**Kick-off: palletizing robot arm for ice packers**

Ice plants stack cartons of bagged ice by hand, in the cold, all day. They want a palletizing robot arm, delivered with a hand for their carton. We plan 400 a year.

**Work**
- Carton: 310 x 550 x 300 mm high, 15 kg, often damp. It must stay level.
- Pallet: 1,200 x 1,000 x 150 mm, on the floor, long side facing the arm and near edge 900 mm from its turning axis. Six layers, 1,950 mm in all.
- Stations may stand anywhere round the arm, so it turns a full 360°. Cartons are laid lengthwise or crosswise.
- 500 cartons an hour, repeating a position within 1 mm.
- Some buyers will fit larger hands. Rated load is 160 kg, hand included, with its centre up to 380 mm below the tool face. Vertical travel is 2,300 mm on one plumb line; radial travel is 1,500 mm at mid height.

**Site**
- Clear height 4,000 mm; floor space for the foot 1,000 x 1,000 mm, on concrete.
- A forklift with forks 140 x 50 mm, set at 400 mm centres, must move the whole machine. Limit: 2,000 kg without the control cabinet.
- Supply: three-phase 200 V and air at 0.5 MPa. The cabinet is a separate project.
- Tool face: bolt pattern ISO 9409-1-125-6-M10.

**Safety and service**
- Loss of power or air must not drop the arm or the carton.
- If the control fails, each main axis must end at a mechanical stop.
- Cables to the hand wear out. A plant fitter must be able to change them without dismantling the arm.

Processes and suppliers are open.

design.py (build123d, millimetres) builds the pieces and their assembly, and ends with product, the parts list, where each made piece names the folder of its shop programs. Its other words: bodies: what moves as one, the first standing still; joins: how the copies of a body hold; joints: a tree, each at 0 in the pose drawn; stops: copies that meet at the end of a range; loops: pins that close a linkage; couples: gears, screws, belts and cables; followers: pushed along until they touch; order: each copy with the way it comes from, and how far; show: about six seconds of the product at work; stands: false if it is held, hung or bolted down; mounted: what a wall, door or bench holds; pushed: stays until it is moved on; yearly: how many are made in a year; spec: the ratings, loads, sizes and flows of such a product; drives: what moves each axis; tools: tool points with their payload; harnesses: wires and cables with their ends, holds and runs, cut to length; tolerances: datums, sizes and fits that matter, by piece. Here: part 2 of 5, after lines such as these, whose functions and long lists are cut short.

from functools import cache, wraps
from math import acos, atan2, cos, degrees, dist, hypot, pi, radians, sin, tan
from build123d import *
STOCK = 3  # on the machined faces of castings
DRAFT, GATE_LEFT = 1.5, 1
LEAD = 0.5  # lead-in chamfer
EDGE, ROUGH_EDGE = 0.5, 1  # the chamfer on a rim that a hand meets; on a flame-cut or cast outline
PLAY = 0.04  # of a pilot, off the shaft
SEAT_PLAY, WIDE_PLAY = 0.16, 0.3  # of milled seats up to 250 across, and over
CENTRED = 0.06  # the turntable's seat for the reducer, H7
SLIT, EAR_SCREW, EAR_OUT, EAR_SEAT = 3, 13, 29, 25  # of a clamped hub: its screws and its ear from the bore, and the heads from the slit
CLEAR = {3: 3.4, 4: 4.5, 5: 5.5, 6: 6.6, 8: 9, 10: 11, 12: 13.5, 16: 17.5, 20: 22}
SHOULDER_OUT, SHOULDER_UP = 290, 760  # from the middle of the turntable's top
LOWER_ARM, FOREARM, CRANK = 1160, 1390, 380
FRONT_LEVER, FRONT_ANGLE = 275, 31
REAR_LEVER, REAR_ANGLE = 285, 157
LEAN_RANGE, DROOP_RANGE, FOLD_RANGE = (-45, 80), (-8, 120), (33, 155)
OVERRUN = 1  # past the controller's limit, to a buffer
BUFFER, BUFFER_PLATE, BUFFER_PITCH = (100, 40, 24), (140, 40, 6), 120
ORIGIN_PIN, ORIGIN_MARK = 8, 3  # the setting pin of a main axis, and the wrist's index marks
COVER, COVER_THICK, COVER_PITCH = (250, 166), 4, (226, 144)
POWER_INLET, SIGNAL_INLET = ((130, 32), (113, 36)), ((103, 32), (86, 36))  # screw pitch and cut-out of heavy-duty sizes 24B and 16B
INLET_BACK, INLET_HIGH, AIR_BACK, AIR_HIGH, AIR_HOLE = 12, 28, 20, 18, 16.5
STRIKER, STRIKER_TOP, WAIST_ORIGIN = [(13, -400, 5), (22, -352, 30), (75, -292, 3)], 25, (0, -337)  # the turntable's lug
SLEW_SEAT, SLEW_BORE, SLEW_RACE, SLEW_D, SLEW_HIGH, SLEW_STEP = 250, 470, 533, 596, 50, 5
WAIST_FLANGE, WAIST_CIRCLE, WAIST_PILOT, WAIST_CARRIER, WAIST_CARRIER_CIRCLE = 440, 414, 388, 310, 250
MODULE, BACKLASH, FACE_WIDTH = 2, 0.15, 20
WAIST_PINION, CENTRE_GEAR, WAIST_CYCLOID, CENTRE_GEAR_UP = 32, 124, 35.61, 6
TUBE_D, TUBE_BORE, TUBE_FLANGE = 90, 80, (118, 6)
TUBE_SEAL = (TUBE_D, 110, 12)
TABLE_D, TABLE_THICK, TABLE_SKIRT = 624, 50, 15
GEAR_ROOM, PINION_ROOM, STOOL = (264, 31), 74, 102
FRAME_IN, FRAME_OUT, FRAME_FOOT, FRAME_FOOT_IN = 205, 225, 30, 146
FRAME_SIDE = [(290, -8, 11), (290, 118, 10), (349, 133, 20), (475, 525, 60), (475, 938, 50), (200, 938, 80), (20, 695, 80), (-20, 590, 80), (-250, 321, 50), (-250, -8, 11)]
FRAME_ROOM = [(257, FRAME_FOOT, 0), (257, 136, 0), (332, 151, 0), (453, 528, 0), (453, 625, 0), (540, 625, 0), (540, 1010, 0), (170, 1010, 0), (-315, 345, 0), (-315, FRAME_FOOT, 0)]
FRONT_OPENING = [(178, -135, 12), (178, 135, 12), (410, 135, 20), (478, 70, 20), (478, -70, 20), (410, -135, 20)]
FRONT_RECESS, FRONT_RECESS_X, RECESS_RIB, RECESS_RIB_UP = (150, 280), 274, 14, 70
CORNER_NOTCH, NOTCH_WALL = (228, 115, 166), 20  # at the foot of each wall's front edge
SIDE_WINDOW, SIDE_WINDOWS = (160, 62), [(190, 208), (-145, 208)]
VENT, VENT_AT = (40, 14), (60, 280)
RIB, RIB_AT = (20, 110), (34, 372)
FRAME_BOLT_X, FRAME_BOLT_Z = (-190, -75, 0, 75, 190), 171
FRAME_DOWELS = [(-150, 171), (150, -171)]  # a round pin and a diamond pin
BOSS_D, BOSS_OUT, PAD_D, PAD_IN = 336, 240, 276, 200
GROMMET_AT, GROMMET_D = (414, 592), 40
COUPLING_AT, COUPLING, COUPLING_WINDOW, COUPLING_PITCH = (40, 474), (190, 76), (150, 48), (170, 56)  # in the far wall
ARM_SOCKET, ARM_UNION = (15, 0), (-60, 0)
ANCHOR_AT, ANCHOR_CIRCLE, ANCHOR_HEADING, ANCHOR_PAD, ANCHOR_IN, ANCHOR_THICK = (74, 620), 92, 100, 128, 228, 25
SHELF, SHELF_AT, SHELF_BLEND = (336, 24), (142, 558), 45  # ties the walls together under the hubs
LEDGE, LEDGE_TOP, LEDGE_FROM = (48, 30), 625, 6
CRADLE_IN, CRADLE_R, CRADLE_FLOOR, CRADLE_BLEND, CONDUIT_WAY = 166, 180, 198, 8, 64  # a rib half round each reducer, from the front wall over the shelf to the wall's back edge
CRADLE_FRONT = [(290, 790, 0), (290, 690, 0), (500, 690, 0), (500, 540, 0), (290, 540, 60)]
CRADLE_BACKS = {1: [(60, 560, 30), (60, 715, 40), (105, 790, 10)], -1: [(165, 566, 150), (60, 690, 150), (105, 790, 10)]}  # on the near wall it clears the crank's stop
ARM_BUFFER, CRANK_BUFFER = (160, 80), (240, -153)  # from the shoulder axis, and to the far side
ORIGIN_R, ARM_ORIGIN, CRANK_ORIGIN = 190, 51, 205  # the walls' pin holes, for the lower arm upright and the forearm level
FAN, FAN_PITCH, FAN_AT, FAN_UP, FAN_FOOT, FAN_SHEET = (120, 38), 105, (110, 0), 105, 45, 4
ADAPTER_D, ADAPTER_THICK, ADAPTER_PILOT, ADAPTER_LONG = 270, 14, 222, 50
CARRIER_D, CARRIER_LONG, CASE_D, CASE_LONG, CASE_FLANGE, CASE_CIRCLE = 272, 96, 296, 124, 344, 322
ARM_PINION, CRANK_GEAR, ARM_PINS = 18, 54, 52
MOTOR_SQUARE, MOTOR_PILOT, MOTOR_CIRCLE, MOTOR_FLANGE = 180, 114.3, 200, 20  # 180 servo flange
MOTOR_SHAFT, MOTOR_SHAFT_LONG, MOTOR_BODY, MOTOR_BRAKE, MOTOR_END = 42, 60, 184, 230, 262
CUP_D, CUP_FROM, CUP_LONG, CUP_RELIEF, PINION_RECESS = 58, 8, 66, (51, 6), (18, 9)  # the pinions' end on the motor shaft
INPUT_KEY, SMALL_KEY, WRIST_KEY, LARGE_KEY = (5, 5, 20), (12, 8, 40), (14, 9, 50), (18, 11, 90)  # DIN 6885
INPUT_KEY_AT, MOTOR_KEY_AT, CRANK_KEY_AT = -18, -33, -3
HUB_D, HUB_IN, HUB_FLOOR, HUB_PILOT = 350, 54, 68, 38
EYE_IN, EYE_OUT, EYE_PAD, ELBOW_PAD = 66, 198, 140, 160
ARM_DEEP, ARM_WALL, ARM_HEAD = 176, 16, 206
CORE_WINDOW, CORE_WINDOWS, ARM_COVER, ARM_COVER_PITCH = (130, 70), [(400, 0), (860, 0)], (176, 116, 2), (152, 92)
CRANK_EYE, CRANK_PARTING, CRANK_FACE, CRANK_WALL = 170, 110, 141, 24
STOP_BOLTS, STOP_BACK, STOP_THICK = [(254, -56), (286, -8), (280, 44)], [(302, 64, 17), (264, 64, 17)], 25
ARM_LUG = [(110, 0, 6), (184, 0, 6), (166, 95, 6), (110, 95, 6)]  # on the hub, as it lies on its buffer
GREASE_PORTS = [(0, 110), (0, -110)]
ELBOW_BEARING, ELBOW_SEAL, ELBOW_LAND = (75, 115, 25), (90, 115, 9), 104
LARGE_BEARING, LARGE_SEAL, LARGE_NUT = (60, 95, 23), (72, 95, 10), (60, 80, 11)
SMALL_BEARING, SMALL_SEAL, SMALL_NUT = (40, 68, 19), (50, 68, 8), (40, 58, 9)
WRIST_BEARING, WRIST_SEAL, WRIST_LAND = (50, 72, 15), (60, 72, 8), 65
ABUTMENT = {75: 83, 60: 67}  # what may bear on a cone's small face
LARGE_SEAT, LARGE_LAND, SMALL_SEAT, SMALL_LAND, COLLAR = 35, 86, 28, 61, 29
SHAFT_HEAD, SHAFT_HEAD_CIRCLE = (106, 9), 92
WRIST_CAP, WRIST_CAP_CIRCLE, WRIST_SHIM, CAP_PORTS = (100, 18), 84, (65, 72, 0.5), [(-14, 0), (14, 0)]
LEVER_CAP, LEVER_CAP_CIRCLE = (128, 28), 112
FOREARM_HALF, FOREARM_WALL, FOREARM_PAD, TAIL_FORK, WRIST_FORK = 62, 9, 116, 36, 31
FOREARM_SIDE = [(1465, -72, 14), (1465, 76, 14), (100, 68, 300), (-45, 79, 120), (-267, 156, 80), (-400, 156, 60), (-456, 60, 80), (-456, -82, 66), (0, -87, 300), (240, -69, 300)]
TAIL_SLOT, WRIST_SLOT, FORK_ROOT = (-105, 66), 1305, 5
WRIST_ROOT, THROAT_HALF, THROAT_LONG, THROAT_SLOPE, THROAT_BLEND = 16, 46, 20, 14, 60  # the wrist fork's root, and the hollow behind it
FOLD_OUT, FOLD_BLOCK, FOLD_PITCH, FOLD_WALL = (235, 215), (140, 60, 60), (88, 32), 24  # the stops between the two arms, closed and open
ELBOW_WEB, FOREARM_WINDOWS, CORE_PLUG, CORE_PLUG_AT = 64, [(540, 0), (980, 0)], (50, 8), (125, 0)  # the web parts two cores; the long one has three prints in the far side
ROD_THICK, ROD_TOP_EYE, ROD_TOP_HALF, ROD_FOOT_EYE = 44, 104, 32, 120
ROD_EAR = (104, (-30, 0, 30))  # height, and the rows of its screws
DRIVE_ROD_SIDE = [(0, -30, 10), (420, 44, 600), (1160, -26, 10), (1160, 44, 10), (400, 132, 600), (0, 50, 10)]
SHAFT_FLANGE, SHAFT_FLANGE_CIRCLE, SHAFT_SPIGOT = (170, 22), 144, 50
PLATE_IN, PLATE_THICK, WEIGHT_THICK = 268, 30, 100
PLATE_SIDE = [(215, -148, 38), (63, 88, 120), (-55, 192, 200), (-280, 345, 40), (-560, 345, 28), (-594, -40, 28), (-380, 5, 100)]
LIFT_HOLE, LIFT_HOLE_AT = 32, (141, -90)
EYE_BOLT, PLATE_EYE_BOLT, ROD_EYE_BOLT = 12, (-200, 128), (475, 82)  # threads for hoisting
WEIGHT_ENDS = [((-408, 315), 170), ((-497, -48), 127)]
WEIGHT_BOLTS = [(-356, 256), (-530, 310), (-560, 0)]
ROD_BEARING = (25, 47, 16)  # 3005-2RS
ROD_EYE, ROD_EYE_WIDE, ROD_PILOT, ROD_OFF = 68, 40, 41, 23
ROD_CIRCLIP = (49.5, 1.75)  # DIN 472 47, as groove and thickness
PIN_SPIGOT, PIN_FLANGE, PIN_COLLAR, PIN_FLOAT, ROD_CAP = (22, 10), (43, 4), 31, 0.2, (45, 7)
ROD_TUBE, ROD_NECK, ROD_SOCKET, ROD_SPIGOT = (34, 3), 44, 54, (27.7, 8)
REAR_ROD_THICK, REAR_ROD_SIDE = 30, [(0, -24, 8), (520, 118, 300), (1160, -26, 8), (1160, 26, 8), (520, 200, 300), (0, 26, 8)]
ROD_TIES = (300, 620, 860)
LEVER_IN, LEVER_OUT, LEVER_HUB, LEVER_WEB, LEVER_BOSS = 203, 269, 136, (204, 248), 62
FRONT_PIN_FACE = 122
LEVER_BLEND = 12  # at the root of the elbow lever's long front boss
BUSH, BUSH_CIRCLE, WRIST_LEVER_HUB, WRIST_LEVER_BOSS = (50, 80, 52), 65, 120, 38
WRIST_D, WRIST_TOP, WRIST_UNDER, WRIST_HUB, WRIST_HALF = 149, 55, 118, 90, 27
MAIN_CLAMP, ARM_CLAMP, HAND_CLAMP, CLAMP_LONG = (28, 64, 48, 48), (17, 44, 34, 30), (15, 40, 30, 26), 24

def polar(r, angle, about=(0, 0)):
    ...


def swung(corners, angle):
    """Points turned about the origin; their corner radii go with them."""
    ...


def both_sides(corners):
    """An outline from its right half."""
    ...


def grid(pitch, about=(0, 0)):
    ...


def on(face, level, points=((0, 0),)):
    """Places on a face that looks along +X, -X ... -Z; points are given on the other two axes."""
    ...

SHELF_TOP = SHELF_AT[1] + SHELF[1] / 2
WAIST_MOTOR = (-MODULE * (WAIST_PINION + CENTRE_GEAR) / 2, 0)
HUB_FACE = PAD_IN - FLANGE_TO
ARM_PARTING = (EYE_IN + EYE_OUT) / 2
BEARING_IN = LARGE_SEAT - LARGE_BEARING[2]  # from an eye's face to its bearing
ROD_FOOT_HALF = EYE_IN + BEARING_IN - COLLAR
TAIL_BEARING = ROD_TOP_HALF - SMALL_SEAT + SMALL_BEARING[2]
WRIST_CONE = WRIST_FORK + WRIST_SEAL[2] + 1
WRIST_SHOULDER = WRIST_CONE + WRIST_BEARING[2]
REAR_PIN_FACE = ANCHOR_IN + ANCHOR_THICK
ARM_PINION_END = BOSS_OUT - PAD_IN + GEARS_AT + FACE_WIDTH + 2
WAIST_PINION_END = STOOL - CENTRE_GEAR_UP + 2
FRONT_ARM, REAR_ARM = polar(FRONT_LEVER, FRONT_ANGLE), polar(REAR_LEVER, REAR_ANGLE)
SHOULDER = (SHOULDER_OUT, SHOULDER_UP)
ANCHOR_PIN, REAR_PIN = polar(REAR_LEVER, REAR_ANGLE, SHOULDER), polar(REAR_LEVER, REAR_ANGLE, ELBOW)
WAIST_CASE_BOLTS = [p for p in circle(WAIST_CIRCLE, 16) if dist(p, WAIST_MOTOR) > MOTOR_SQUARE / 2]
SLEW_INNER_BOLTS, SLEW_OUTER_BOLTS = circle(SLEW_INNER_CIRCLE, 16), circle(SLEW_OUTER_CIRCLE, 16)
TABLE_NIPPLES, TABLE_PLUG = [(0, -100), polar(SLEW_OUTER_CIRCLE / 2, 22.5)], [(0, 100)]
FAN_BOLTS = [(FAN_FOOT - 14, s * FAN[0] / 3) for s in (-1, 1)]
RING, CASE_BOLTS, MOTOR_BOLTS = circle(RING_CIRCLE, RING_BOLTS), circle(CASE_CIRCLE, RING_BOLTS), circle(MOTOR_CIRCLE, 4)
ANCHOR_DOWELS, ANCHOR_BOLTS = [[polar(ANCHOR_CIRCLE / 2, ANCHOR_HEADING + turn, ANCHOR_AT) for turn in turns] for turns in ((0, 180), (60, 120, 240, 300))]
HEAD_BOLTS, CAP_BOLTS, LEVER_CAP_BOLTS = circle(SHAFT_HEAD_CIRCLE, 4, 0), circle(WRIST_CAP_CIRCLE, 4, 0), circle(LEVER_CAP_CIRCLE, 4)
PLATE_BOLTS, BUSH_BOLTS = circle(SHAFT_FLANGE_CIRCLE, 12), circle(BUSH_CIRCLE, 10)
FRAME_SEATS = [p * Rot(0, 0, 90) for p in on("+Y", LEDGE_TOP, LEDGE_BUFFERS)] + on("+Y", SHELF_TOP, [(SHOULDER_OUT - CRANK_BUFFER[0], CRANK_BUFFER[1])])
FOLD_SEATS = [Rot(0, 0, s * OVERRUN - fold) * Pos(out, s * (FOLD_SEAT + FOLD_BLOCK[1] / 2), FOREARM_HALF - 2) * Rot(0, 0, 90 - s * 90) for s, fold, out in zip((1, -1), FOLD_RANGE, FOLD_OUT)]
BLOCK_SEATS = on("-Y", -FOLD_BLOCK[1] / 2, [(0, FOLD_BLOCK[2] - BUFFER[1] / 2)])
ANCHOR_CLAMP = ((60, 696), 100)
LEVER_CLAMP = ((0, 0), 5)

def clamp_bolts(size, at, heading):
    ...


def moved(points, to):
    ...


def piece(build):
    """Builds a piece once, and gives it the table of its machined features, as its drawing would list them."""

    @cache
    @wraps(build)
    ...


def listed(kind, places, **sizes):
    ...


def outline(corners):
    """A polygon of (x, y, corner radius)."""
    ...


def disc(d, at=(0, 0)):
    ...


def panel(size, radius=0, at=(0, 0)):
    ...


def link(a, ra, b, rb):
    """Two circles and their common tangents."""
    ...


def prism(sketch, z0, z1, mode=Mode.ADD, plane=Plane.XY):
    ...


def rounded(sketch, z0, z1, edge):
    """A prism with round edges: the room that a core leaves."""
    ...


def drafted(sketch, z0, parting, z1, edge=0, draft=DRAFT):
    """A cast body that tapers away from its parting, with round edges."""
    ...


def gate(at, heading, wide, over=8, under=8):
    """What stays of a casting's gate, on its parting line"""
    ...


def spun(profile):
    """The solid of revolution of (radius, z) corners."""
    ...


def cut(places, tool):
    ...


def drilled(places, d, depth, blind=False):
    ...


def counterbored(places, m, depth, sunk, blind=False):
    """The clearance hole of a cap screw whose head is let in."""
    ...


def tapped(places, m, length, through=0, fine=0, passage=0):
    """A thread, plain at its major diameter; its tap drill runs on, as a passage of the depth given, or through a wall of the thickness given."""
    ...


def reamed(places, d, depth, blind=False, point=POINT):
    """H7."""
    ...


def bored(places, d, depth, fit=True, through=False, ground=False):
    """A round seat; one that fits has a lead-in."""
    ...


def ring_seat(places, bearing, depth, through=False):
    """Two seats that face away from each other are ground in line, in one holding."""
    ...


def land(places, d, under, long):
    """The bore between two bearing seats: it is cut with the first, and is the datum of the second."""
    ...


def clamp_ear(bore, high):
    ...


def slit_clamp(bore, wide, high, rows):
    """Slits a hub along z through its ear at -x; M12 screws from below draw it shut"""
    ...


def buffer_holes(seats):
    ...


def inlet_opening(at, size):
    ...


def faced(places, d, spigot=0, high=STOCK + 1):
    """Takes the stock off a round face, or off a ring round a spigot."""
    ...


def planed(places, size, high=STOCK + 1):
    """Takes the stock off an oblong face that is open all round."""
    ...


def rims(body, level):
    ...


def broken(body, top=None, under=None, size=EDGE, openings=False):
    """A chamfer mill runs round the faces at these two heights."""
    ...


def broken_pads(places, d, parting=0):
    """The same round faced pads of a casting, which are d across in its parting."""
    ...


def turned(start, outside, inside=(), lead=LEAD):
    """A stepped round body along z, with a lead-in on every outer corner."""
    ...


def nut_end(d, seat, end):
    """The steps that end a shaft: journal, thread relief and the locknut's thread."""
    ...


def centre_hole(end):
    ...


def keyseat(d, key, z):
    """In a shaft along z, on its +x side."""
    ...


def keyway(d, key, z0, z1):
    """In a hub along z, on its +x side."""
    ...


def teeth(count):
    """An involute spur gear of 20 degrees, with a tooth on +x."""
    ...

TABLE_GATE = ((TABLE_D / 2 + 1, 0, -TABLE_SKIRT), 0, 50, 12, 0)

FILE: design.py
@cache
def turntable_body():
    rim, top = TABLE_D / 2 + 1, TABLE_THICK + STOCK
    with BuildPart() as body:
        add(Rot(0, 0, -90) * spun([(0, -TABLE_SKIRT), (rim, -TABLE_SKIRT), (rim - (TABLE_SKIRT + top) * tan(radians(DRAFT)), top), (0, top)]))
        add(drafted(panel((MOTOR_SQUARE + 4, MOTOR_SQUARE + 4), 24, WAIST_MOTOR), TABLE_THICK - 5, TABLE_THICK - 5, STOOL + STOCK))
        add(drafted(outline(both_sides(STRIKER)), -TABLE_SKIRT, -TABLE_SKIRT, STRIKER_TOP))
    return body.part


@piece
def turntable_skin():
    with BuildPart() as skin:
        add(turntable_body())
        gate(*TABLE_GATE)
    return skin.part


@cache
def turntable_room():
    with BuildPart() as room:
        add(rounded(disc(SLEW_D - 2 * STOCK), -60, -STOCK, 3))
        add(rounded(disc(WAIST_PILOT - 2 * STOCK), -40, 11, 2))
        add(rounded(disc(GEAR_ROOM[0]), -40, GEAR_ROOM[1], 4))
        prism(disc(TUBE_D + 8), 0, TABLE_THICK + 30)
        prism(disc(PINION_ROOM, WAIST_MOTOR), -40, STOOL + 30)
    return room.part


FRAME_BOLTS = [(x, s * FRAME_BOLT_Z) for s in (-1, 1) for x in FRAME_BOLT_X]
TABLE_TOP = TABLE_THICK + STOCK  # as cast, between the two seats of the frame
TABLE_DOWELS = [(-x, z) for x, z in FRAME_DOWELS]


@piece
def make_turntable():
    strip = TABLE_D / 2 + 8 - FRAME_FOOT_IN
    with BuildPart() as table:
        add(turntable_body())
        chamfer([edge for level in (-TABLE_SKIRT, STRIKER_TOP) for rim in rims(table, level) for edge in rim.edges() if not edge.is_interior], EDGE)  # fettled
        gate(*TABLE_GATE)
        broken(table, top=TABLE_TOP, size=STOCK + ROUGH_EDGE)
        broken(table, top=STOOL + STOCK, size=STOCK + EDGE)
        add(turntable_room(), mode=Mode.SUBTRACT)
        bored(on("-Z", -TABLE_SKIRT), SLEW_D + WIDE_PLAY, TABLE_SKIRT)
        bored(on("-Z", 0), WAIST_PILOT + CENTRED, 9)
        planed(on("+Z", TABLE_THICK, [(0, s * (FRAME_FOOT_IN - 4 + strip / 2)) for s in (-1, 1)]), (TABLE_D - 50, strip))
        faced(on("+Z", STOOL, [WAIST_MOTOR]), 250)
        bored(on("+Z", STOOL, [WAIST_MOTOR]), MOTOR_PILOT + SEAT_PLAY, 6)
        bored(on("+Z", TABLE_TOP), TUBE_SEAL[1], TUBE_SEAL[2] + 1)
        counterbored(on("+Z", TABLE_TOP, SLEW_OUTER_BOLTS + WAIST_CASE_BOLTS), 12, TABLE_TOP, 17)
        tapped(on("+Z", STOOL, moved(MOTOR_BOLTS, WAIST_MOTOR)), 12, 23)
        tapped(on("+Z", TABLE_THICK, FRAME_BOLTS), 16, 23)
        reamed(on("+Z", TABLE_THICK, TABLE_DOWELS), 12, 16, blind=True)
        reamed(on("+Z", STRIKER_TOP, [WAIST_ORIGIN]), ORIGIN_PIN, STRIKER_TOP + TABLE_SKIRT)
        tapped(on("+Z", TABLE_TOP, moved(FAN_BOLTS, FAN_AT)), 6, 15)
        tapped(on("+Z", TABLE_TOP, TABLE_NIPPLES + TABLE_PLUG), 6, 10, TABLE_TOP)
    return table.part


def corner_notch(side):
    x, y, z = CORNER_NOTCH
    low, high = sorted((side * z, side * FRAME_OUT))
    return drafted(panel((200, 200), 10, (x + 100, y - 100)), low, side * FRAME_OUT, high, 5)


@piece
def frame_skin():
    with BuildPart() as skin:
        add(drafted(outline(FRAME_SIDE), -FRAME_OUT, 0, FRAME_OUT, 5, draft=1.1))
        for s in (-1, 1):
            ends = sorted((s * (FRAME_OUT - 8), s * BOSS_OUT))
            add(drafted(disc(BOSS_D + 4, SHOULDER), ends[0], s * (FRAME_OUT - 8), ends[1], 4, draft=6))
            add(corner_notch(s), mode=Mode.SUBTRACT)
        add(drafted(disc(ANCHOR_PAD, ANCHOR_AT), FRAME_OUT - 8, FRAME_OUT - 8, ANCHOR_IN + STOCK, draft=6))
        gate((FRAME_SIDE[3][0], 575, 0), 0, 60)
    return skin.part


def cradle(side):
    """Leads the reducer's tilting moment into the shelf and the front wall"""
    with BuildPart() as rib:
        prism(outline(CRADLE_FRONT + CRADLE_BACKS[side]), CRADLE_IN, FRAME_IN)
        prism(panel((900, 900), at=SHOULDER), FRAME_IN, FRAME_IN + 4)
        fillet(rib.faces().filter_by(Plane.XY).sort_by(Axis.Z)[1].inner_wires()[0].edges(), 2 * CRADLE_BLEND)
        cut([SHOULDER], spun([(0, CRADLE_IN), (CRADLE_R, CRADLE_IN), (CRADLE_R, CRADLE_FLOOR, CRADLE_BLEND), (0, CRADLE_FLOOR)]))
        add(rounded(panel((2 * CRADLE_R + 2, 200), 20, (SHOULDER_OUT, SHOULDER_UP + 70)), 0, FRAME_IN, CRADLE_BLEND), mode=Mode.SUBTRACT)  # the hub comes in from above
        cut([GROMMET_AT], spun([(0, CRADLE_IN), (CONDUIT_WAY / 2 + 6, CRADLE_IN), (CONDUIT_WAY / 2, FRAME_IN, CRADLE_BLEND), (0, FRAME_IN)]))
        if side < 0:
            mirror(about=Plane.XY, mode=Mode.REPLACE)
        add(frame_skin(), mode=Mode.INTERSECT)
    return rib.part


def blended_edge(level, radius):
    """The edge of a tie between the two cradles, which it meets in a radius."""
    return outline(both_sides([(CRADLE_IN + 2, level - 12), (CRADLE_IN + 2, level + radius + 2), (CRADLE_IN, level + radius + 2), (CRADLE_IN, level, radius)]))


@cache
def frame_room():
    with BuildPart() as room:
        prism(outline(FRAME_ROOM), -FRAME_IN, FRAME_IN)
        fillet(room.edges(), 8)
        front, back = FRAME_ROOM[0][0], FRAME_ROOM[-1][0]
        prism(panel((front - back, 120), at=((front + back) / 2, 0)), -FRAME_FOOT_IN, FRAME_FOOT_IN)
        prism(panel(RIB, 6, RIB_AT), -FRAME_IN, FRAME_IN, Mode.SUBTRACT)
        prism(panel(SHELF, 6, SHELF_AT), -FRAME_IN, FRAME_IN, Mode.SUBTRACT)
        prism(panel((LEDGE[0], LEDGE_TOP - SHELF_AT[1]), 3, (SHOULDER_OUT - ARM_BUFFER[0], (LEDGE_TOP + SHELF_AT[1]) / 2)), LEDGE_FROM, FRAME_IN, Mode.SUBTRACT)
        prism(panel(LEDGE, 3, (SHOULDER_OUT + ARM_BUFFER[0], LEDGE_TOP - LEDGE[1] / 2)), -CRADLE_IN, CRADLE_IN, Mode.SUBTRACT)
        with BuildPart(mode=Mode.SUBTRACT):
            prism(blended_edge(LEDGE_TOP, 2 * CRADLE_BLEND), -LEDGE[0], LEDGE[0] / 2 - 3, plane=Plane.ZY.offset(-SHOULDER_OUT - ARM_BUFFER[0]))
            add(frame_skin(), mode=Mode.INTERSECT)
        prism(blended_edge(SHELF_AT[0] + SHELF[0] / 2 + 2, SHELF_BLEND), -SHELF[1] / 2, SHELF[1] / 2, Mode.SUBTRACT, Plane.ZX.offset(SHELF_AT[1]))
        for s in (-1, 1):
            add(cradle(s), mode=Mode.SUBTRACT)
            prism(panel((200, 200), 20, (CORNER_NOTCH[0] - NOTCH_WALL + 100, CORNER_NOTCH[1] + NOTCH_WALL - 100)), *sorted((s * FRAME_FOOT_IN, s * FRAME_OUT)), Mode.SUBTRACT)
            prism(disc(PAD_D, SHOULDER), *sorted((s * (PAD_IN - STOCK), s * FRAME_IN)), Mode.SUBTRACT)
        prism(outline(FRONT_OPENING), 300, 540, plane=Plane.YZ)
        prism(panel(FRONT_RECESS, 12, (30, 0)), FRONT_RECESS_X, 340, plane=Plane.YZ)
        prism(panel((RECESS_RIB, FRONT_RECESS[1]), at=(RECESS_RIB_UP, 0)), FRONT_RECESS_X, FRAME_SIDE[0][0] - 4, Mode.SUBTRACT, Plane.YZ)
        prism(panel((120, 2 * FRAME_FOOT_IN), at=(-52, 0)), front - 20, 340, plane=Plane.YZ)
        through = (-BOSS_OUT - 5, BOSS_OUT + 5)
        for at in SIDE_WINDOWS:
            prism(panel(SIDE_WINDOW, 8, at), *through)
        prism(panel(VENT, 6, VENT_AT), *through)
        prism(disc(ADAPTER_PILOT - 2 * STOCK, SHOULDER), *through)
        prism(disc(GROMMET_D, GROMMET_AT), *through)
        prism(panel(COUPLING_WINDOW, 8, COUPLING_AT), 0, through[1])
    return room.part


FRAME_CLAMP_X = RIB_AT[0] - RIB[0] / 2


@piece
def make_turning_frame():
    recess = BOSS_OUT - ADAPTER_THICK
    with BuildPart() as frame:
        add(frame_skin())
        add(frame_room(), mode=Mode.SUBTRACT)
        planed(on("-Y", 0, [(20, 0)]), (550, 2 * FRAME_OUT + 4), 9)
        for s, outer, inner in ((1, "+Z", "-Z"), (-1, "-Z", "+Z")):
            bored(on(outer, s * BOSS_OUT, [SHOULDER]), ADAPTER_D + 2, ADAPTER_THICK, fit=False)
            bored(on(outer, s * recess, [SHOULDER]), ADAPTER_PILOT + SEAT_PLAY, recess - PAD_IN + STOCK, through=True)
            faced(on(inner, s * PAD_IN, [SHOULDER]), PAD_D + 2)
            drilled(on(outer, s * recess, moved(RING, SHOULDER)), CLEAR[12], recess - PAD_IN + STOCK)
        faced(on("+Z", ANCHOR_IN, [ANCHOR_AT]), ANCHOR_PAD + 2)
        tapped(on("+Z", ANCHOR_IN, ANCHOR_BOLTS), 12, 27)
        reamed(on("+Z", ANCHOR_IN, ANCHOR_DOWELS), 12, 16, blind=True)
        tapped(on("+Z", FRAME_OUT, grid(COUPLING_PITCH, COUPLING_AT)), 6, 11)
        buffer_holes(FRAME_SEATS)
        reamed(on("+Z", FRAME_OUT, [polar(ORIGIN_R, ARM_ORIGIN, SHOULDER)]), ORIGIN_PIN, FRAME_OUT - FRAME_IN)
        reamed(on("-Z", -FRAME_OUT, [polar(ORIGIN_R, CRANK_ORIGIN, SHOULDER)]), ORIGIN_PIN, FRAME_OUT - CRADLE_IN)
        drilled(on("-Y", 0, FRAME_BOLTS), CLEAR[16], FRAME_FOOT)
        reamed(on("-Y", 0, FRAME_DOWELS), 12, FRAME_FOOT)
        tapped(on("-X", FRAME_CLAMP_X, clamp_bolts(MAIN_CLAMP, (RIB_AT[1], 0), 0)), 6, 14, RIB[0])
    return frame.part


def fan_slots(at=(0, 0)):
    """Too narrow for a finger."""
    with BuildSketch() as slots:
        for y in range(-50, 51, 10):
            with Locations((at[0], at[1] + y)):
                SlotOverall(round((FAN[0] - 8) * sin(acos(2 * y / (FAN[0] - 8)))), 7)
    return slots.sketch


@piece
def make_fan_bracket():
    """An angle that holds the fan behind the waist motor, under the rear windows"""
    t, top = FAN_SHEET, FAN_UP + FAN[0] / 2 + 4
    with BuildPart() as bracket:
        prism(outline([(0, 0, 2 * t), (FAN_FOOT, 0), (FAN_FOOT, t), (t, t, t), (t, top), (0, top)]), -FAN[0] / 2 - 4, FAN[0] / 2 + 4, plane=Plane.XZ)
        prism(Rot(0, 0, 90) * fan_slots((FAN_UP, 0)), 0, t, Mode.SUBTRACT, Plane.YZ)
        with Locations(*FAN_BOLTS):
            Hole(CLEAR[6] / 2)
        tapped(on("+X", t, grid((FAN_PITCH, FAN_PITCH), (0, FAN_UP))), 4, t, t)
    return bracket.part


@piece
def make_coupling_plate():
    """Where the arm's harness and hose are plugged on"""
    with BuildPart() as plate:
        prism(panel(COUPLING, 8), 0, COVER_THICK)
        inlet_opening(ARM_SOCKET, SIGNAL_INLET)
        with Locations(ARM_UNION):
            Hole(AIR_HOLE / 2)
        with Locations(*grid(COUPLING_PITCH)):
            Hole(CLEAR[6] / 2)
    return plate.part


@piece
def make_rod_anchor():
    with BuildPart() as anchor:
        prism(link(ANCHOR_AT, ANCHOR_PAD / 2, ANCHOR_PIN, ROD_EYE / 2), 0, ANCHOR_THICK)
        broken(anchor, ANCHOR_THICK, 0)
        counterbored(on("+Z", ANCHOR_THICK, ANCHOR_BOLTS), 12, ANCHOR_THICK, 13)
        reamed(on("+Z", ANCHOR_THICK, ANCHOR_DOWELS), 12, ANCHOR_THICK)
        pin_seat("+Z", ANCHOR_THICK, ANCHOR_PIN, ANCHOR_THICK - PIN_SPIGOT[1])
        tapped(on("+Z", ANCHOR_THICK, clamp_bolts(ARM_CLAMP, *ANCHOR_CLAMP)), 6, 14)
    return anchor.part


def pin_seat(face, level, at, through=0):
    """Takes the spigot of a rod pin, and its screw."""
    places = on(face, level, [at])
    bored(places, *PIN_SPIGOT)
    tapped([places[0] * Pos(0, 0, -PIN_SPIGOT[1])], 12, through or 21, through)


# ---------------------------------------------------------------- drives


@piece
def make_motor_adapter():
    """Its pilot passes the wall and centres the motor in the H7 bore of the reducer's carrier."""
    with BuildPart() as adapter:
        turned(0, [(ADAPTER_D, ADAPTER_THICK), (ADAPTER_PILOT - PLAY, ADAPTER_LONG)], [(MOTOR_PILOT, ADAPTER_LONG)], lead=1)
        drilled(on("-Z", 0, RING), CLEAR[12], ADAPTER_THICK)
        tapped(on("-Z", 0, MOTOR_BOLTS), 12, 23)
    return adapter.part


def pinion(count, end):
    """Keyed on the motor shaft and drawn against its end by a screw; z = 0 at the motor's flange"""
    start, top, neck = end - FACE_WIDTH - 4, MODULE * (count + 2), MODULE * (count - 3)
    stem = [(CUP_D, CUP_FROM + CUP_LONG), (neck, start)] if neck < CUP_D else [(CUP_D, start)]
    with BuildPart() as gear:
        turned(CUP_FROM, [*stem, (top, end)], [(MOTOR_SHAFT, MOTOR_SHAFT_LONG), (CLEAR[8], end - PINION_RECESS[1]), (PINION_RECESS[0], end)])
        with BuildPart(mode=Mode.SUBTRACT):
            prism(disc(top + 2), start, end)
            prism(teeth(count), start, end, Mode.SUBTRACT)
        relief = (MOTOR_SHAFT_LONG - CUP_RELIEF[1], MOTOR_SHAFT_LONG)  # the slotting tool and the grinding wheel run out into it
        prism(disc(CUP_RELIEF[0]), *relief, Mode.SUBTRACT)
        listed("relief", on("-Z", CUP_FROM), d=CUP_RELIEF[0], bore=MOTOR_SHAFT, span=[CUP_FROM - z for z in relief])
        keyway(MOTOR_SHAFT, SMALL_KEY, CUP_FROM, sum(relief) / 2)
        listed("teeth", on("+Z", end), count=count, span=(start, end))
    return gear.part


@piece
def make_arm_pinion():
    return pinion(ARM_PINION, ARM_PINION_END)


@piece
def make_waist_pinion():
    return pinion(WAIST_PINION, WAIST_PINION_END)


# ---------------------------------------------------------------- lower arm and crank


def hub_room():
    """The cup that takes an arm reducer, and the room for its flange."""
    cup, pilot, face = CASE_D / 2 + 3, CASE_D / 2 - STOCK, HUB_FACE + STOCK
    return spun([(0, HUB_FLOOR), (cup, HUB_FLOOR, 5), (cup, HUB_FACE - HUB_PILOT), (pilot, HUB_FACE - HUB_PILOT + 6), (pilot, face), (HUB_D / 2 + 5, face), (HUB_D / 2 + 5, EYE_OUT + 40), (0, EYE_OUT + 40)])


def hub_and_eye(length, pad, parting, bearing, between):
    """What lower arm and crank have in common: the reducer's seat, and two opposed bearings at the far end."""
    deep = BEARING_IN + bearing[2]
    faced(on("+Z", HUB_FACE), HUB_D + 6)
    bored(on("+Z", HUB_FACE), CASE_D + WIDE_PLAY, HUB_PILOT, through=True)
    tapped(on("+Z", HUB_FACE, CASE_BOLTS), 12, 21)
    tapped(on("-Z", HUB_IN, GREASE_PORTS), 6, 10, HUB_FLOOR - HUB_IN)
    for places in (on("+Z", EYE_OUT, [(length, 0)]), on("-Z", EYE_IN, [(length, 0)])):
        faced(places, pad + 2)
        broken_pads(places, pad, parting)
        ring_seat(places, bearing, deep)
    land(on("+Z", EYE_OUT, [(length, 0)]), between, deep, EYE_OUT - EYE_IN - 2 * deep)


BUFFER_DOWN = SHOULDER_UP - LEDGE_TOP - BUFFER[2]
ARM_NIPPLE, CRANK_NIPPLE = on("+X", LOWER_ARM + ARM_HEAD / 2, [(0, ARM_PARTING)]) + on("+X", CRANK + CRANK_EYE / 2, [(0, CRANK_PARTING)])


def lower_arm_side(inset, start):
    with BuildSketch() as side:
        add(panel((LOWER_ARM - start, ARM_DEEP - 2 * inset), 20, ((LOWER_ARM + start) / 2, 0)))
        add(disc(ARM_HEAD - 2 * inset, (LOWER_ARM, 0)))
        fillet(side.vertices().filter_by_position(Axis.X, LOWER_ARM - ARM_HEAD / 2, LOWER_ARM), 150)
    return side.sketch


@piece
def lower_arm_skin():
    with BuildPart() as skin:
        add(drafted(lower_arm_side(0, 60), EYE_IN + 2, ARM_PARTING, EYE_OUT - 2, 8))
        add(drafted(link((0, 0), HUB_D / 2, (180, 0), 74), HUB_IN, ARM_PARTING, HUB_FACE + STOCK, 5))
        add(drafted(disc(ELBOW_PAD, (LOWER_ARM, 0)), EYE_IN - STOCK, ARM_PARTING, EYE_OUT + STOCK))
        for s, lean in zip((-1, 1), LEAN_RANGE):
            lug = swung([(s * x, y - BUFFER_DOWN, r) for x, y, r in ARM_LUG], lean + s * OVERRUN - 90)
            add(drafted(outline(lug), HUB_IN + 6, ARM_PARTING, HUB_FACE - 4))
        gate((-HUB_D / 2, 0, ARM_PARTING), 180, 50)
    return skin.part


@cache
def lower_arm_room():
    with BuildPart() as room:
        add(rounded(lower_arm_side(ARM_WALL, HUB_D / 2 + 5 + ARM_WALL), EYE_IN + 2 + ARM_WALL, EYE_OUT - 2 - ARM_WALL, 8))
        prism(disc(ELBOW_PAD - 10, (LOWER_ARM, 0)), EYE_IN, EYE_OUT, Mode.SUBTRACT)
        prism(panel((ARM_HEAD / 2, ARM_WALL), at=(LOWER_ARM + ARM_HEAD / 4, 0)), EYE_IN, EYE_OUT, Mode.SUBTRACT)  # a web for the grease way
        for at in CORE_WINDOWS:
            prism(panel(CORE_WINDOW, 30, at), ARM_PARTING, EYE_OUT + 40)
        prism(disc(ELBOW_LAND - 2 * STOCK, (LOWER_ARM, 0)), EYE_IN - 40, EYE_OUT + 40)
        add(hub_room())
    return room.part


ARM_COVER_BOLTS = [p for at in CORE_WINDOWS for p in grid(ARM_COVER_PITCH, at)]


@piece
def make_lower_arm():
    with BuildPart() as arm:
        add(lower_arm_skin())
        add(lower_arm_room(), mode=Mode.SUBTRACT)
        hub_and_eye(LOWER_ARM, ELBOW_PAD, ARM_PARTING, ELBOW_BEARING, ELBOW_LAND)
        tapped([ARM_NIPPLE], 6, 10, (ARM_HEAD - ELBOW_LAND) / 2 + 1)
        reamed(on("+Z", HUB_FACE - 4, [polar(ORIGIN_R, ARM_ORIGIN - 90)]), ORIGIN_PIN, 14, blind=True)
        tapped(on("+Z", EYE_OUT - 2, ARM_COVER_BOLTS), 5, 10, ARM_WALL)
    return arm.part


@piece
def make_arm_cover():
    """Closes a core window in the far side of lower arm or forearm"""
    with BuildPart() as cover:
        prism(panel(ARM_COVER, 14), 0, ARM_COVER[2])
        with Locations(*grid(ARM_COVER_PITCH)):
            Hole(CLEAR[5] / 2)
    return cover.part

@piece
def crank_skin():
    with BuildPart() as skin:
        add(drafted(link((0, 0), HUB_D / 2 - 4, (CRANK, 0), CRANK_EYE / 2), EYE_IN + 2, CRANK_PARTING, CRANK_FACE, 8))
        add(drafted(disc(HUB_D), HUB_IN, CRANK_PARTING, HUB_FACE + STOCK, 5))
        add(drafted(disc(EYE_PAD, (CRANK, 0)), EYE_IN - STOCK, CRANK_PARTING, EYE_OUT + STOCK))
        lug = swung([(x, BUFFER_DOWN - y, r) for x, y, r in ARM_LUG], 180 - DROOP_RANGE[1] - OVERRUN)
        add(drafted(outline(lug), HUB_IN + 6, CRANK_PARTING, HUB_FACE - 4))
        gate((-HUB_D / 2, 0, CRANK_PARTING), 180, 50)
    return skin.part


@cache
def crank_room():
    with BuildSketch() as pocket:
        add(link((0, 0), HUB_D / 2 - CRANK_WALL, (CRANK, 0), CRANK_EYE / 2 - CRANK_WALL))
        add([disc(HUB_D + 4), disc(EYE_PAD + 4, (CRANK, 0))], mode=Mode.SUBTRACT)
        fillet(pocket.vertices(), 12)
    with BuildPart() as room:
        add(rounded(pocket.sketch, EYE_IN - 40, CRANK_FACE - CRANK_WALL, 6))
        prism(disc(LARGE_LAND - 2 * STOCK, (CRANK, 0)), EYE_IN - 40, EYE_OUT + 40)
        add(hub_room())
    return room.part


@piece
def make_crank():
    with BuildPart() as crank:
        add(crank_skin())
        add(crank_room(), mode=Mode.SUBTRACT)
        hub_and_eye(CRANK, EYE_PAD, CRANK_PARTING, LARGE_BEARING, LARGE_LAND)
        tapped([CRANK_NIPPLE], 6, 10, (CRANK_EYE - LARGE_LAND) / 2 + 1)
        reamed(on("+Z", CRANK_FACE, [polar(ORIGIN_R, 180 - CRANK_ORIGIN)]), ORIGIN_PIN, 14, blind=True)
        tapped(on("+Z", CRANK_FACE, STOP_BOLTS), 12, 23, CRANK_WALL + 6)
    return crank.part


@piece
def make_crank_stop():
    """Its foot lands flat on the buffer on the frame's shelf when the forearm overruns upward."""
    down = SHOULDER_UP - SHELF_TOP - BUFFER[2]
    foot = swung([(CRANK_BUFFER[0] + s * BUFFER[0] / 2, -down, 4) for s in (-1, 1)], OVERRUN - DROOP_RANGE[0])
    with BuildPart() as stop:
        prism(outline(foot + STOP_BACK), 0, STOP_THICK)
        drilled(on("+Z", STOP_THICK, STOP_BOLTS), CLEAR[12], STOP_THICK)
    return stop.part


# ---------------------------------------------------------------- forearm and its shafts

FOREARM_BORES = [((0, 0), ELBOW_BEARING[0]), ((-CRANK, 0), SMALL_SEAL[0]), ((FOREARM, 0), WRIST_BEARING[1])]
FORKS = [((220, 260), (WRIST_SLOT + 110, 0), WRIST_FORK, WRIST_ROOT), ((410, 210), (TAIL_SLOT[0] - 205, TAIL_SLOT[1] - 105), TAIL_FORK, FORK_ROOT)]


@piece
def forearm_skin():
    with BuildPart() as skin:
        add(drafted(outline(FOREARM_SIDE), 2 - FOREARM_HALF, 0, FOREARM_HALF - 2, 7))
        for at, _ in FOREARM_BORES:
            add(drafted(disc(FOREARM_PAD, at), -FOREARM_HALF - STOCK, 0, FOREARM_HALF + STOCK))
        gate((-335, FOREARM_SIDE[4][1], 0), 90, 60)
    return skin.part


def narrowed(sketch, half):
    """A view of the forearm's hollow, drawn in to a throat behind the wrist fork."""
    throat = (half, WRIST_SLOT - THROAT_LONG)
    funnel = [polar(2 * FOREARM, THROAT_SLOPE - 90, throat), (*throat, THROAT_BLEND), (half, FOREARM)]
    with BuildSketch() as view:
        add(sketch)
        add(outline(swung(both_sides(funnel), -90)), mode=Mode.INTERSECT)
        fillet(view.vertices().filter_by_position(Axis.X, FOREARM / 2, throat[1] - THROAT_BLEND / 2), THROAT_BLEND)
    return view.sketch


def forearm_hollow(half):
    """All four walls thicken toward the wrist, so that the fork's solid cheeks stand on a closed ring"""
    with BuildSketch() as inside:
        add(outline([(x, y, max(r, 20)) for x, y, r in FOREARM_SIDE]))
        offset(amount=-FOREARM_WALL - 1)
    with BuildPart() as hollow:
        prism(narrowed(inside.sketch, THROAT_HALF), -FOREARM_HALF, FOREARM_HALF)
        prism(narrowed(panel((3 * FOREARM, 2 * half)), WRIST_FORK), -CRANK, CRANK, Mode.INTERSECT, Plane.XZ)
        fillet(hollow.edges().filter_by(Axis.Z, reverse=True), 6)
    return hollow.part


@cache
def forearm_room():
    half = FOREARM_HALF - 2 - FOREARM_WALL
    with BuildPart() as room:
        add(forearm_hollow(half))
        for at, _ in FOREARM_BORES[:2]:
            prism(disc(FOREARM_PAD - 4, at), -half, half, Mode.SUBTRACT)
        prism(panel((ELBOW_WEB, 240)), -half, half, Mode.SUBTRACT)
        for seat in FOLD_SEATS:
            prism(panel([v + 32 for v in FOLD_PITCH], 16), -FOLD_WALL, 0, Mode.SUBTRACT, Plane(seat))
        for window in [panel(CORE_WINDOW, 30, at) for at in FOREARM_WINDOWS] + [disc(CORE_PLUG[0] - 2 * STOCK, CORE_PLUG_AT)]:
            prism(window, 0, FOREARM_HALF + 30)
        for size, at, cheek, root in FORKS:
            add(rounded(panel(size, 2 * root, at), -cheek, cheek, root))
        for at, d in FOREARM_BORES:
            prism(disc(d - 2 * STOCK - 2, at), -FOREARM_HALF - 30, FOREARM_HALF + 30)
    return room.part


def fork_chamfers(size, at, cheek, root):
    """What is fettled off the inner rims of a fork's two cheeks."""
    top = cheek + cheek * tan(radians(DRAFT)) + EDGE
    with BuildPart() as wedges:
        prism(panel([v - 2 * root for v in size], at=at), cheek, top)
        add(drafted(outline(FOREARM_SIDE), cheek, top, top, draft=45), mode=Mode.SUBTRACT)
        mirror(about=Plane.XY)
    return wedges.part


FOREARM_COVER_BOLTS = [p for at in FOREARM_WINDOWS for p in grid(ARM_COVER_PITCH, at)]


@piece
def make_forearm():
    with BuildPart() as arm:
        add(forearm_skin())
        add(forearm_room(), mode=Mode.SUBTRACT)
        for fork in FORKS:
            add(fork_chamfers(*fork), mode=Mode.SUBTRACT)
        for face, level in (("-Z", -FOREARM_HALF), ("+Z", FOREARM_HALF)):
            for at, d in FOREARM_BORES:
                faced(on(face, level, [at]), FOREARM_PAD)
                broken_pads(on(face, level, [at]), FOREARM_PAD)
                bored(on(face, level, [at]), d, FOREARM_HALF, through=True)
            tapped(on(face, level, moved(CAP_BOLTS, (FOREARM, 0))), 6, 14)
        tapped(on("-Z", -FOREARM_HALF, HEAD_BOLTS + moved(HEAD_BOLTS, (-CRANK, 0))), 8, 14)
        tapped([seat * p for seat in FOLD_SEATS for p in on("+Z", 0, grid(FOLD_PITCH))], 12, FOLD_WALL, FOLD_WALL)
        tapped(on("+Z", FOREARM_HALF - 2, FOREARM_COVER_BOLTS), 5, FOREARM_WALL, FOREARM_WALL)
        bored(on("+Z", FOREARM_HALF - 2, [CORE_PLUG_AT]), CORE_PLUG[0], FOREARM_WALL, through=True)
    return arm.part


@piece
def make_fold_block():
    """On the forearm's far side. The lower arm meets the buffer of one 4 degrees before the counterweight would meet the lift motor,
    and that of the other 24 degrees before the drive rod's dead centre"""
    with BuildPart() as block:
        prism(panel(FOLD_BLOCK), 0, FOLD_BLOCK[2])
        drilled(on("+Z", FOLD_BLOCK[2], grid(FOLD_PITCH)), CLEAR[12], FOLD_BLOCK[2])
        buffer_holes(BLOCK_SEATS)
    return block.part


def shaft_head():
    """The flange on the forearm's near side, with a thread for a puller."""
    face = -FOREARM_HALF - SHAFT_HEAD[1]
    drilled(on("-Z", face, HEAD_BOLTS), CLEAR[8], SHAFT_HEAD[1])
    tapped(on("-Z", face), 16, 20)


@piece
def make_elbow_shaft():
    """One diameter, without a step, through the forearm and both bearings that carry it."""
    end = LEVER_OUT + LARGE_NUT[2] + 3
    with BuildPart() as shaft:
        turned(-FOREARM_HALF - SHAFT_HEAD[1], [(SHAFT_HEAD[0], -FOREARM_HALF), (ELBOW_BEARING[0], EYE_OUT - BEARING_IN - 1), *nut_end(LARGE_BEARING[0], LEVER_OUT, end)])
        centre_hole(end)
        shaft_head()
    return shaft.part


@piece
def make_tail_shaft():
    end = FOREARM_HALF + 2 + SMALL_NUT[2] + 3
    with BuildPart() as shaft:
        turned(-FOREARM_HALF - SHAFT_HEAD[1], [(SHAFT_HEAD[0], -FOREARM_HALF), (SMALL_SEAL[0] - PLAY / 2, -TAIL_BEARING), *nut_end(SMALL_BEARING[0], FOREARM_HALF + 2, end)])
        centre_hole(end)
        shaft_head()
    return shaft.part


@piece
def make_crank_shaft():
    """Keyed and clamped in the drive rod; it runs in the crank, and its own flange carries the counterweight outside the frame."""
    end, flange = ROD_FOOT_HALF + LARGE_NUT[2] + 3, SHAFT_FLANGE[1] - PLATE_IN
    with BuildPart() as shaft:
        turned(-PLATE_IN - PLATE_THICK, [(SHAFT_SPIGOT - PLAY, -PLATE_IN), (SHAFT_FLANGE[0], flange), (LARGE_SEAL[0], BEARING_IN - EYE_OUT), *nut_end(LARGE_BEARING[0], ROD_FOOT_HALF, end)])
        centre_hole(end)
        keyseat(LARGE_BEARING[0], LARGE_KEY, CRANK_KEY_AT)
        tapped(on("-Z", -PLATE_IN, PLATE_BOLTS), 12, SHAFT_FLANGE[1], SHAFT_FLANGE[1])
    return shaft.part


@piece
def make_wrist_shaft():
    """One ground diameter, without a step; z points to the near side. It slides in cold, and has a thread for a puller."""
    far, near = -FRONT_PIN_FACE - BUSH[2], WRIST_SHOULDER + 3
    with BuildPart() as shaft:
        turned(far, [(WRIST_BEARING[0], near)])
        centre_hole(near)
        tapped(on("-Z", far), 12, 20)
        keyseat(WRIST_BEARING[0], WRIST_KEY, 0)
    return shaft.part


def collar(bearing, outside, long):
    """Bears on a cone, and gives the lip seal its land"""
    with BuildPart() as ring:
        turned(0, [(outside, long)], [(bearing[0] + PLAY, long)])
    return ring.part


@piece
def make_seal_collar():
    return collar(LARGE_BEARING, LARGE_SEAL[0], COLLAR)


@piece
def make_elbow_collar():
    return collar(ELBOW_BEARING, ELBOW_SEAL[0], EYE_IN + BEARING_IN - FOREARM_HALF)


@piece
def make_lever_collar():
    """Between the cones of lower arm and elbow lever, with a land for the seal of each"""
    with BuildPart() as ring:
        turned(0, [(ELBOW_SEAL[0], BEARING_IN + 2), (LARGE_SEAL[0], COLLAR)], [(LARGE_BEARING[0] + PLAY, COLLAR)])
    return ring.part


def spacer(bearing, span):
    """Between two cones, and faced to the length that gives their preload: the locknut then clamps a solid stack"""
    return collar(bearing, ABUTMENT[bearing[0]], span - 2 * bearing[2])


@piece
def make_elbow_spacer():
    return spacer(ELBOW_BEARING, EYE_OUT - EYE_IN - 2 * BEARING_IN)


@piece
def make_crank_spacer():
    return spacer(LARGE_BEARING, EYE_OUT - EYE_IN - 2 * BEARING_IN)


@piece
def make_lever_spacer():
    return spacer(LARGE_BEARING, LEVER_OUT - LEVER_IN - BEARING_IN)


@piece
def make_tail_collar():
    return collar(SMALL_BEARING, SMALL_SEAL[0] - PLAY / 2, FOREARM_HALF + 2 - TAIL_BEARING)


@piece
def make_wrist_collar():
    return collar(WRIST_BEARING, WRIST_SEAL[0], WRIST_CONE - WRIST_HALF)


def wrist_cap(inside):
    """Its spigot preloads a wrist bearing through a shim, which is chosen at assembly."""
    turned(WRIST_SHOULDER + WRIST_SHIM[2] - FOREARM_HALF, [(WRIST_BEARING[1] - PLAY, 0), WRIST_CAP], inside)
    counterbored(on("+Z", WRIST_CAP[1], CAP_BOLTS), 6, WRIST_CAP[1], 5)


@piece
def make_wrist_cap():
    with BuildPart() as cap:
        wrist_cap([(WRIST_LAND, WRIST_CAP[1] - 8), (0, WRIST_CAP[1])])
        tapped(on("+Z", WRIST_CAP[1], CAP_PORTS), 6, 8, 8)  # nipple and relief plug
    return cap.part


CAP_NIPPLE = Rot(0, 0, 45) * on("+X", WRIST_CAP[0] / 2, [(0, 5)])[0]


@piece
def make_seal_cap():
    with BuildPart() as cap:
        wrist_cap([(WRIST_LAND, WRIST_CAP[1] - SMALL_SEAL[2] - 1), (SMALL_SEAL[1], WRIST_CAP[1])])
        tapped([CAP_NIPPLE], 6, 8, (WRIST_CAP[0] - WRIST_LAND) / 2 + 1)
    return cap.part


@piece
def make_lever_cap():
    with BuildPart() as cap:
        turned(0, [LEVER_CAP], [(LARGE_BEARING[1] - 5, LEVER_CAP[1] - 12), (0, LEVER_CAP[1])])
        tapped(on("+Z", LEVER_CAP[1], clamp_bolts(ARM_CLAMP, *LEVER_CLAMP)), 6, 12, 12)
        counterbored(on("+Z", LEVER_CAP[1], LEVER_CAP_BOLTS), 6, LEVER_CAP[1], 7)
    return cap.part


# ---------------------------------------------------------------- drive rod and counterweight

ROD_NIPPLE = on("+Y", ROD_TOP_EYE / 2, [(LOWER_ARM, 0)])[0]


@piece
def drive_rod_skin():
    with BuildPart() as skin:
        add(drafted(outline(DRIVE_ROD_SIDE), -ROD_THICK / 2, 0, ROD_THICK / 2, 6))
        add(drafted(disc(ROD_FOOT_EYE), -ROD_FOOT_HALF - STOCK, 0, ROD_FOOT_HALF + STOCK))
        add(drafted(disc(ROD_TOP_EYE, (LOWER_ARM, 0)), -ROD_TOP_HALF - STOCK, 0, ROD_TOP_HALF + STOCK))
        add(drafted(clamp_ear(LARGE_BEARING[0], ROD_EAR[0]), 3 - ROD_FOOT_HALF, 0, ROD_FOOT_HALF - 3, 3))
        gate((-LARGE_BEARING[0] / 2 - EAR_OUT, EAR_SEAT, 0), 180, 30)
    return skin.part


@cache
def drive_rod_room():
    with BuildPart() as room:
        prism(disc(LARGE_BEARING[0] - 2 * STOCK - 2), -ROD_FOOT_HALF - 30, ROD_FOOT_HALF + 30)
        prism(disc(SMALL_LAND - 2 * STOCK, (LOWER_ARM, 0)), -ROD_TOP_HALF - 30, ROD_TOP_HALF + 30)
    return room.part


@piece
def make_drive_rod():
    with BuildPart() as rod:
        add(drive_rod_skin())
        add(drive_rod_room(), mode=Mode.SUBTRACT)
        for s, face in ((1, "+Z"), (-1, "-Z")):
            for pads, d in ((on(face, s * ROD_FOOT_HALF), ROD_FOOT_EYE), (on(face, s * ROD_TOP_HALF, [(LOWER_ARM, 0)]), ROD_TOP_EYE)):
                faced(pads, d)
                broken_pads(pads, d)
            ring_seat(on(face, s * ROD_TOP_HALF, [(LOWER_ARM, 0)]), SMALL_BEARING, SMALL_SEAT)
        land(on("+Z", ROD_TOP_HALF, [(LOWER_ARM, 0)]), SMALL_LAND, SMALL_SEAT, 2 * (ROD_TOP_HALF - SMALL_SEAT))
        bored(on("+Z", ROD_FOOT_HALF), LARGE_BEARING[0], 2 * ROD_FOOT_HALF, through=True)
        keyway(LARGE_BEARING[0], LARGE_KEY, -ROD_FOOT_HALF, ROD_FOOT_HALF)
        slit_clamp(LARGE_BEARING[0], 2 * ROD_FOOT_HALF, *ROD_EAR)
        tapped(on("-Z", -ROD_THICK / 2, [ROD_EYE_BOLT]), EYE_BOLT, 22)
        tapped([ROD_NIPPLE], 6, 10, (ROD_TOP_EYE - SMALL_LAND) / 2 + 1)
    return rod.part


@piece
def make_weight_plate():
    with BuildPart() as plate:
        prism(outline(PLATE_SIDE), 0, PLATE_THICK)
        broken(plate, PLATE_THICK, 0, ROUGH_EDGE)
        drilled(on("-Z", 0, [LIFT_HOLE_AT]), LIFT_HOLE, PLATE_THICK)
        bored(on("+Z", PLATE_THICK), SHAFT_SPIGOT, PLATE_THICK, through=True)
        drilled(on("-Z", 0, PLATE_BOLTS), CLEAR[12], PLATE_THICK)
        tapped(on("-Z", 0, WEIGHT_BOLTS), 20, PLATE_THICK, PLATE_THICK)
        tapped(on("-Z", 0, [PLATE_EYE_BOLT]), EYE_BOLT, PLATE_THICK, PLATE_THICK)
    return plate.part


@piece
def make_counterweight():
    with BuildPart() as weight:
        prism(link(*WEIGHT_ENDS[0], *WEIGHT_ENDS[1]), 0, WEIGHT_THICK)
        broken(weight, WEIGHT_THICK, 0, ROUGH_EDGE)
        drilled(on("-Z", 0, WEIGHT_BOLTS), CLEAR[20], WEIGHT_THICK)
    return weight.part


# ---------------------------------------------------------------- levelling linkage

LEVER_PARTING = sum(LEVER_WEB) / 2
LEVER_MIDDLE = (LEVER_IN + BEARING_IN + LEVER_OUT) / 2
LEVER_NIPPLE = on("+Y", LEVER_HUB / 2, [(0, LEVER_MIDDLE)])[0]


@piece
def elbow_lever_skin():
    with BuildPart() as skin:
        add(drafted(disc(LEVER_HUB), LEVER_IN - STOCK, LEVER_PARTING, LEVER_OUT + STOCK))
        for angle, end in ((FRONT_ANGLE, FRONT_ARM), (REAR_ANGLE, REAR_ARM)):
            add(drafted(link(polar(8, angle), LEVER_HUB / 2 - 14, end, LEVER_BOSS / 2 - 4), LEVER_WEB[0], LEVER_PARTING, LEVER_WEB[1], 5))
        add(drafted(disc(LEVER_BOSS, FRONT_ARM), FRONT_PIN_FACE - STOCK, LEVER_PARTING, LEVER_WEB[1] + 3, 2))
        fillet(skin.edges(Select.NEW).filter_by_position(Axis.Z, LEVER_WEB[0] - 1, LEVER_PARTING - 1), LEVER_BLEND)
        add(drafted(disc(LEVER_BOSS, REAR_ARM), LEVER_WEB[0] - 3, LEVER_PARTING, REAR_PIN_FACE + STOCK, 2))
        gate((0, -LEVER_HUB / 2, LEVER_PARTING), -90, 30)
    return skin.part


@cache
def elbow_lever_room():
    with BuildPart() as room:
        prism(disc(LARGE_LAND - 2 * STOCK), LEVER_IN - 30, LEVER_OUT + 30)
        add(rounded(disc(LEVER_BOSS - 30, FRONT_ARM), FRONT_PIN_FACE + 44, LEVER_OUT + 10, 8))
    return room.part


@piece
def make_elbow_lever():
    with BuildPart() as lever:
        add(elbow_lever_skin())
        add(elbow_lever_room(), mode=Mode.SUBTRACT)
        for places, depth in ((on("-Z", LEVER_IN), LARGE_SEAT), (on("+Z", LEVER_OUT), LARGE_BEARING[2])):
            faced(places, LEVER_HUB)
            broken_pads(places, LEVER_HUB, LEVER_PARTING)
            ring_seat(places, LARGE_BEARING, depth)
        land(on("+Z", LEVER_OUT), LARGE_LAND, LARGE_BEARING[2], LEVER_OUT - LEVER_IN - LARGE_SEAT - LARGE_BEARING[2])
        for face, level, at in (("-Z", FRONT_PIN_FACE, FRONT_ARM), ("+Z", REAR_PIN_FACE, REAR_ARM)):
            faced(on(face, level, [at]), LEVER_BOSS)
            broken_pads(on(face, level, [at]), LEVER_BOSS, LEVER_PARTING)
            pin_seat(face, level, at)
        tapped(on("+Z", LEVER_OUT, LEVER_CAP_BOLTS), 6, 14)
        tapped([LEVER_NIPPLE], 6, 10, (LEVER_HUB - LARGE_LAND) / 2 + 1)
    return lever.part


@piece
def wrist_lever_skin():
    parting = WRIST_LEVER_BOSS / 2
    with BuildPart() as skin:
        add(drafted(disc(WRIST_LEVER_HUB), -STOCK, parting, BUSH[2] + STOCK))
        add(drafted(link((0, 0), WRIST_LEVER_HUB / 2 - 14, (FRONT_LEVER, 0), LEVER_BOSS / 2 - 5), 8, parting, WRIST_LEVER_BOSS - 8, 5))
        add(drafted(disc(LEVER_BOSS, (FRONT_LEVER, 0)), -STOCK, parting, WRIST_LEVER_BOSS + 2, 2))
        gate((-WRIST_LEVER_HUB / 2, 0, parting), 180, 30)
    return skin.part


@cache
def wrist_lever_room():
    with BuildPart() as room:
        prism(disc(BUSH[1] - 2 * STOCK - 2), -30, BUSH[2] + 30)
    return room.part


@piece
def make_wrist_lever():
    """A keyless bush holds it on the wrist shaft, and slips in a collision."""
    with BuildPart() as lever:
        add(wrist_lever_skin())
        add(wrist_lever_room(), mode=Mode.SUBTRACT)
        for pads, d in ((on("-Z", 0) + on("+Z", BUSH[2]), WRIST_LEVER_HUB), (on("-Z", 0, [(FRONT_LEVER, 0)]), LEVER_BOSS)):
            faced(pads, d)
            broken_pads(pads, d, WRIST_LEVER_BOSS / 2)
        bored(on("-Z", 0), BUSH[1], BUSH[2], through=True)
        pin_seat("-Z", 0, (FRONT_LEVER, 0))
    return lever.part


def rod_seats(points):
    """One bore right through for two sealed double-row bearings, with a circlip between them."""
    ring_seat(on("+Z", ROD_EYE_WIDE / 2, points), ROD_BEARING, ROD_EYE_WIDE, through=True)
    mouths, r = on("-Z", -ROD_EYE_WIDE / 2, points), ROD_BEARING[1] / 2
    cut(mouths, spun([(0, 0), (r + LEAD, 0), (r - LEAD, -2 * LEAD), (0, -2 * LEAD)]))
    listed("lead", mouths, d=2 * r, fit=True)
    d, wide = ROD_CIRCLIP[0], ROD_CIRCLIP[1] + 0.1
    places = on("+Z", -wide / 2, points)
    cut(places, spun([(0, 0), (d / 2, 0), (d / 2, wide), (0, wide)]))
    listed("groove", places, d=d, wide=wide)


REAR_ROD_EYES = [(0, 0), (LOWER_ARM, 0)]


def rod_middle(x):
    """A point of the rear rod's neutral line, where its bending leaves no stress."""
    line = [(a[0], (a[1] + b[1]) / 2) for a, b in zip(REAR_ROD_SIDE[:3], REAR_ROD_SIDE[:2:-1])]
    (x0, y0), (x1, y1) = line[:2] if x < line[1][0] else line[1:]
    return x, y0 + (y1 - y0) * (x - x0) / (x1 - x0)


@piece
def rear_rod_skin():
    with BuildPart() as skin:
        add(drafted(outline(REAR_ROD_SIDE), -REAR_ROD_THICK / 2, 0, REAR_ROD_THICK / 2, 5))
        for at in REAR_ROD_EYES:
            add(drafted(disc(ROD_EYE, at), -ROD_EYE_WIDE / 2 - STOCK, 0, ROD_EYE_WIDE / 2 + STOCK))
        gate((-ROD_EYE / 2, 0, 0), 180, 20)
    return skin.part


@cache
def rear_rod_room():
    with BuildPart() as room:
        for at in REAR_ROD_EYES:
            prism(disc(ROD_PILOT, at), -ROD_EYE_WIDE / 2 - 30, ROD_EYE_WIDE / 2 + 30)
    return room.part


@piece
def make_rear_rod():
    with BuildPart() as rod:
        add(rear_rod_skin())
        add(rear_rod_room(), mode=Mode.SUBTRACT)
        eyes = on("+Z", ROD_EYE_WIDE / 2, REAR_ROD_EYES) + on("-Z", -ROD_EYE_WIDE / 2, REAR_ROD_EYES)
        faced(eyes, ROD_EYE)
        broken_pads(eyes, ROD_EYE)
        rod_seats(REAR_ROD_EYES)
        drilled(on("+Z", REAR_ROD_THICK / 2, [rod_middle(x) for x in ROD_TIES]), 8, REAR_ROD_THICK)  # for cable ties
    return rod.part


@piece
def make_rod_tube():
    with BuildPart() as tube:
        prism(disc(ROD_TUBE[0]), ROD_SOCKET, FOREARM - ROD_SOCKET, plane=Plane.YZ)
        prism(disc(ROD_TUBE[0] - 2 * ROD_TUBE[1]), 0, FOREARM, Mode.SUBTRACT, Plane.YZ)
        drilled(on("+Z", ROD_TUBE[0] / 2, [(3 * ROD_SOCKET, 0)]), 3, ROD_TUBE[1] + 1)  # vents the weld
    return tube.part
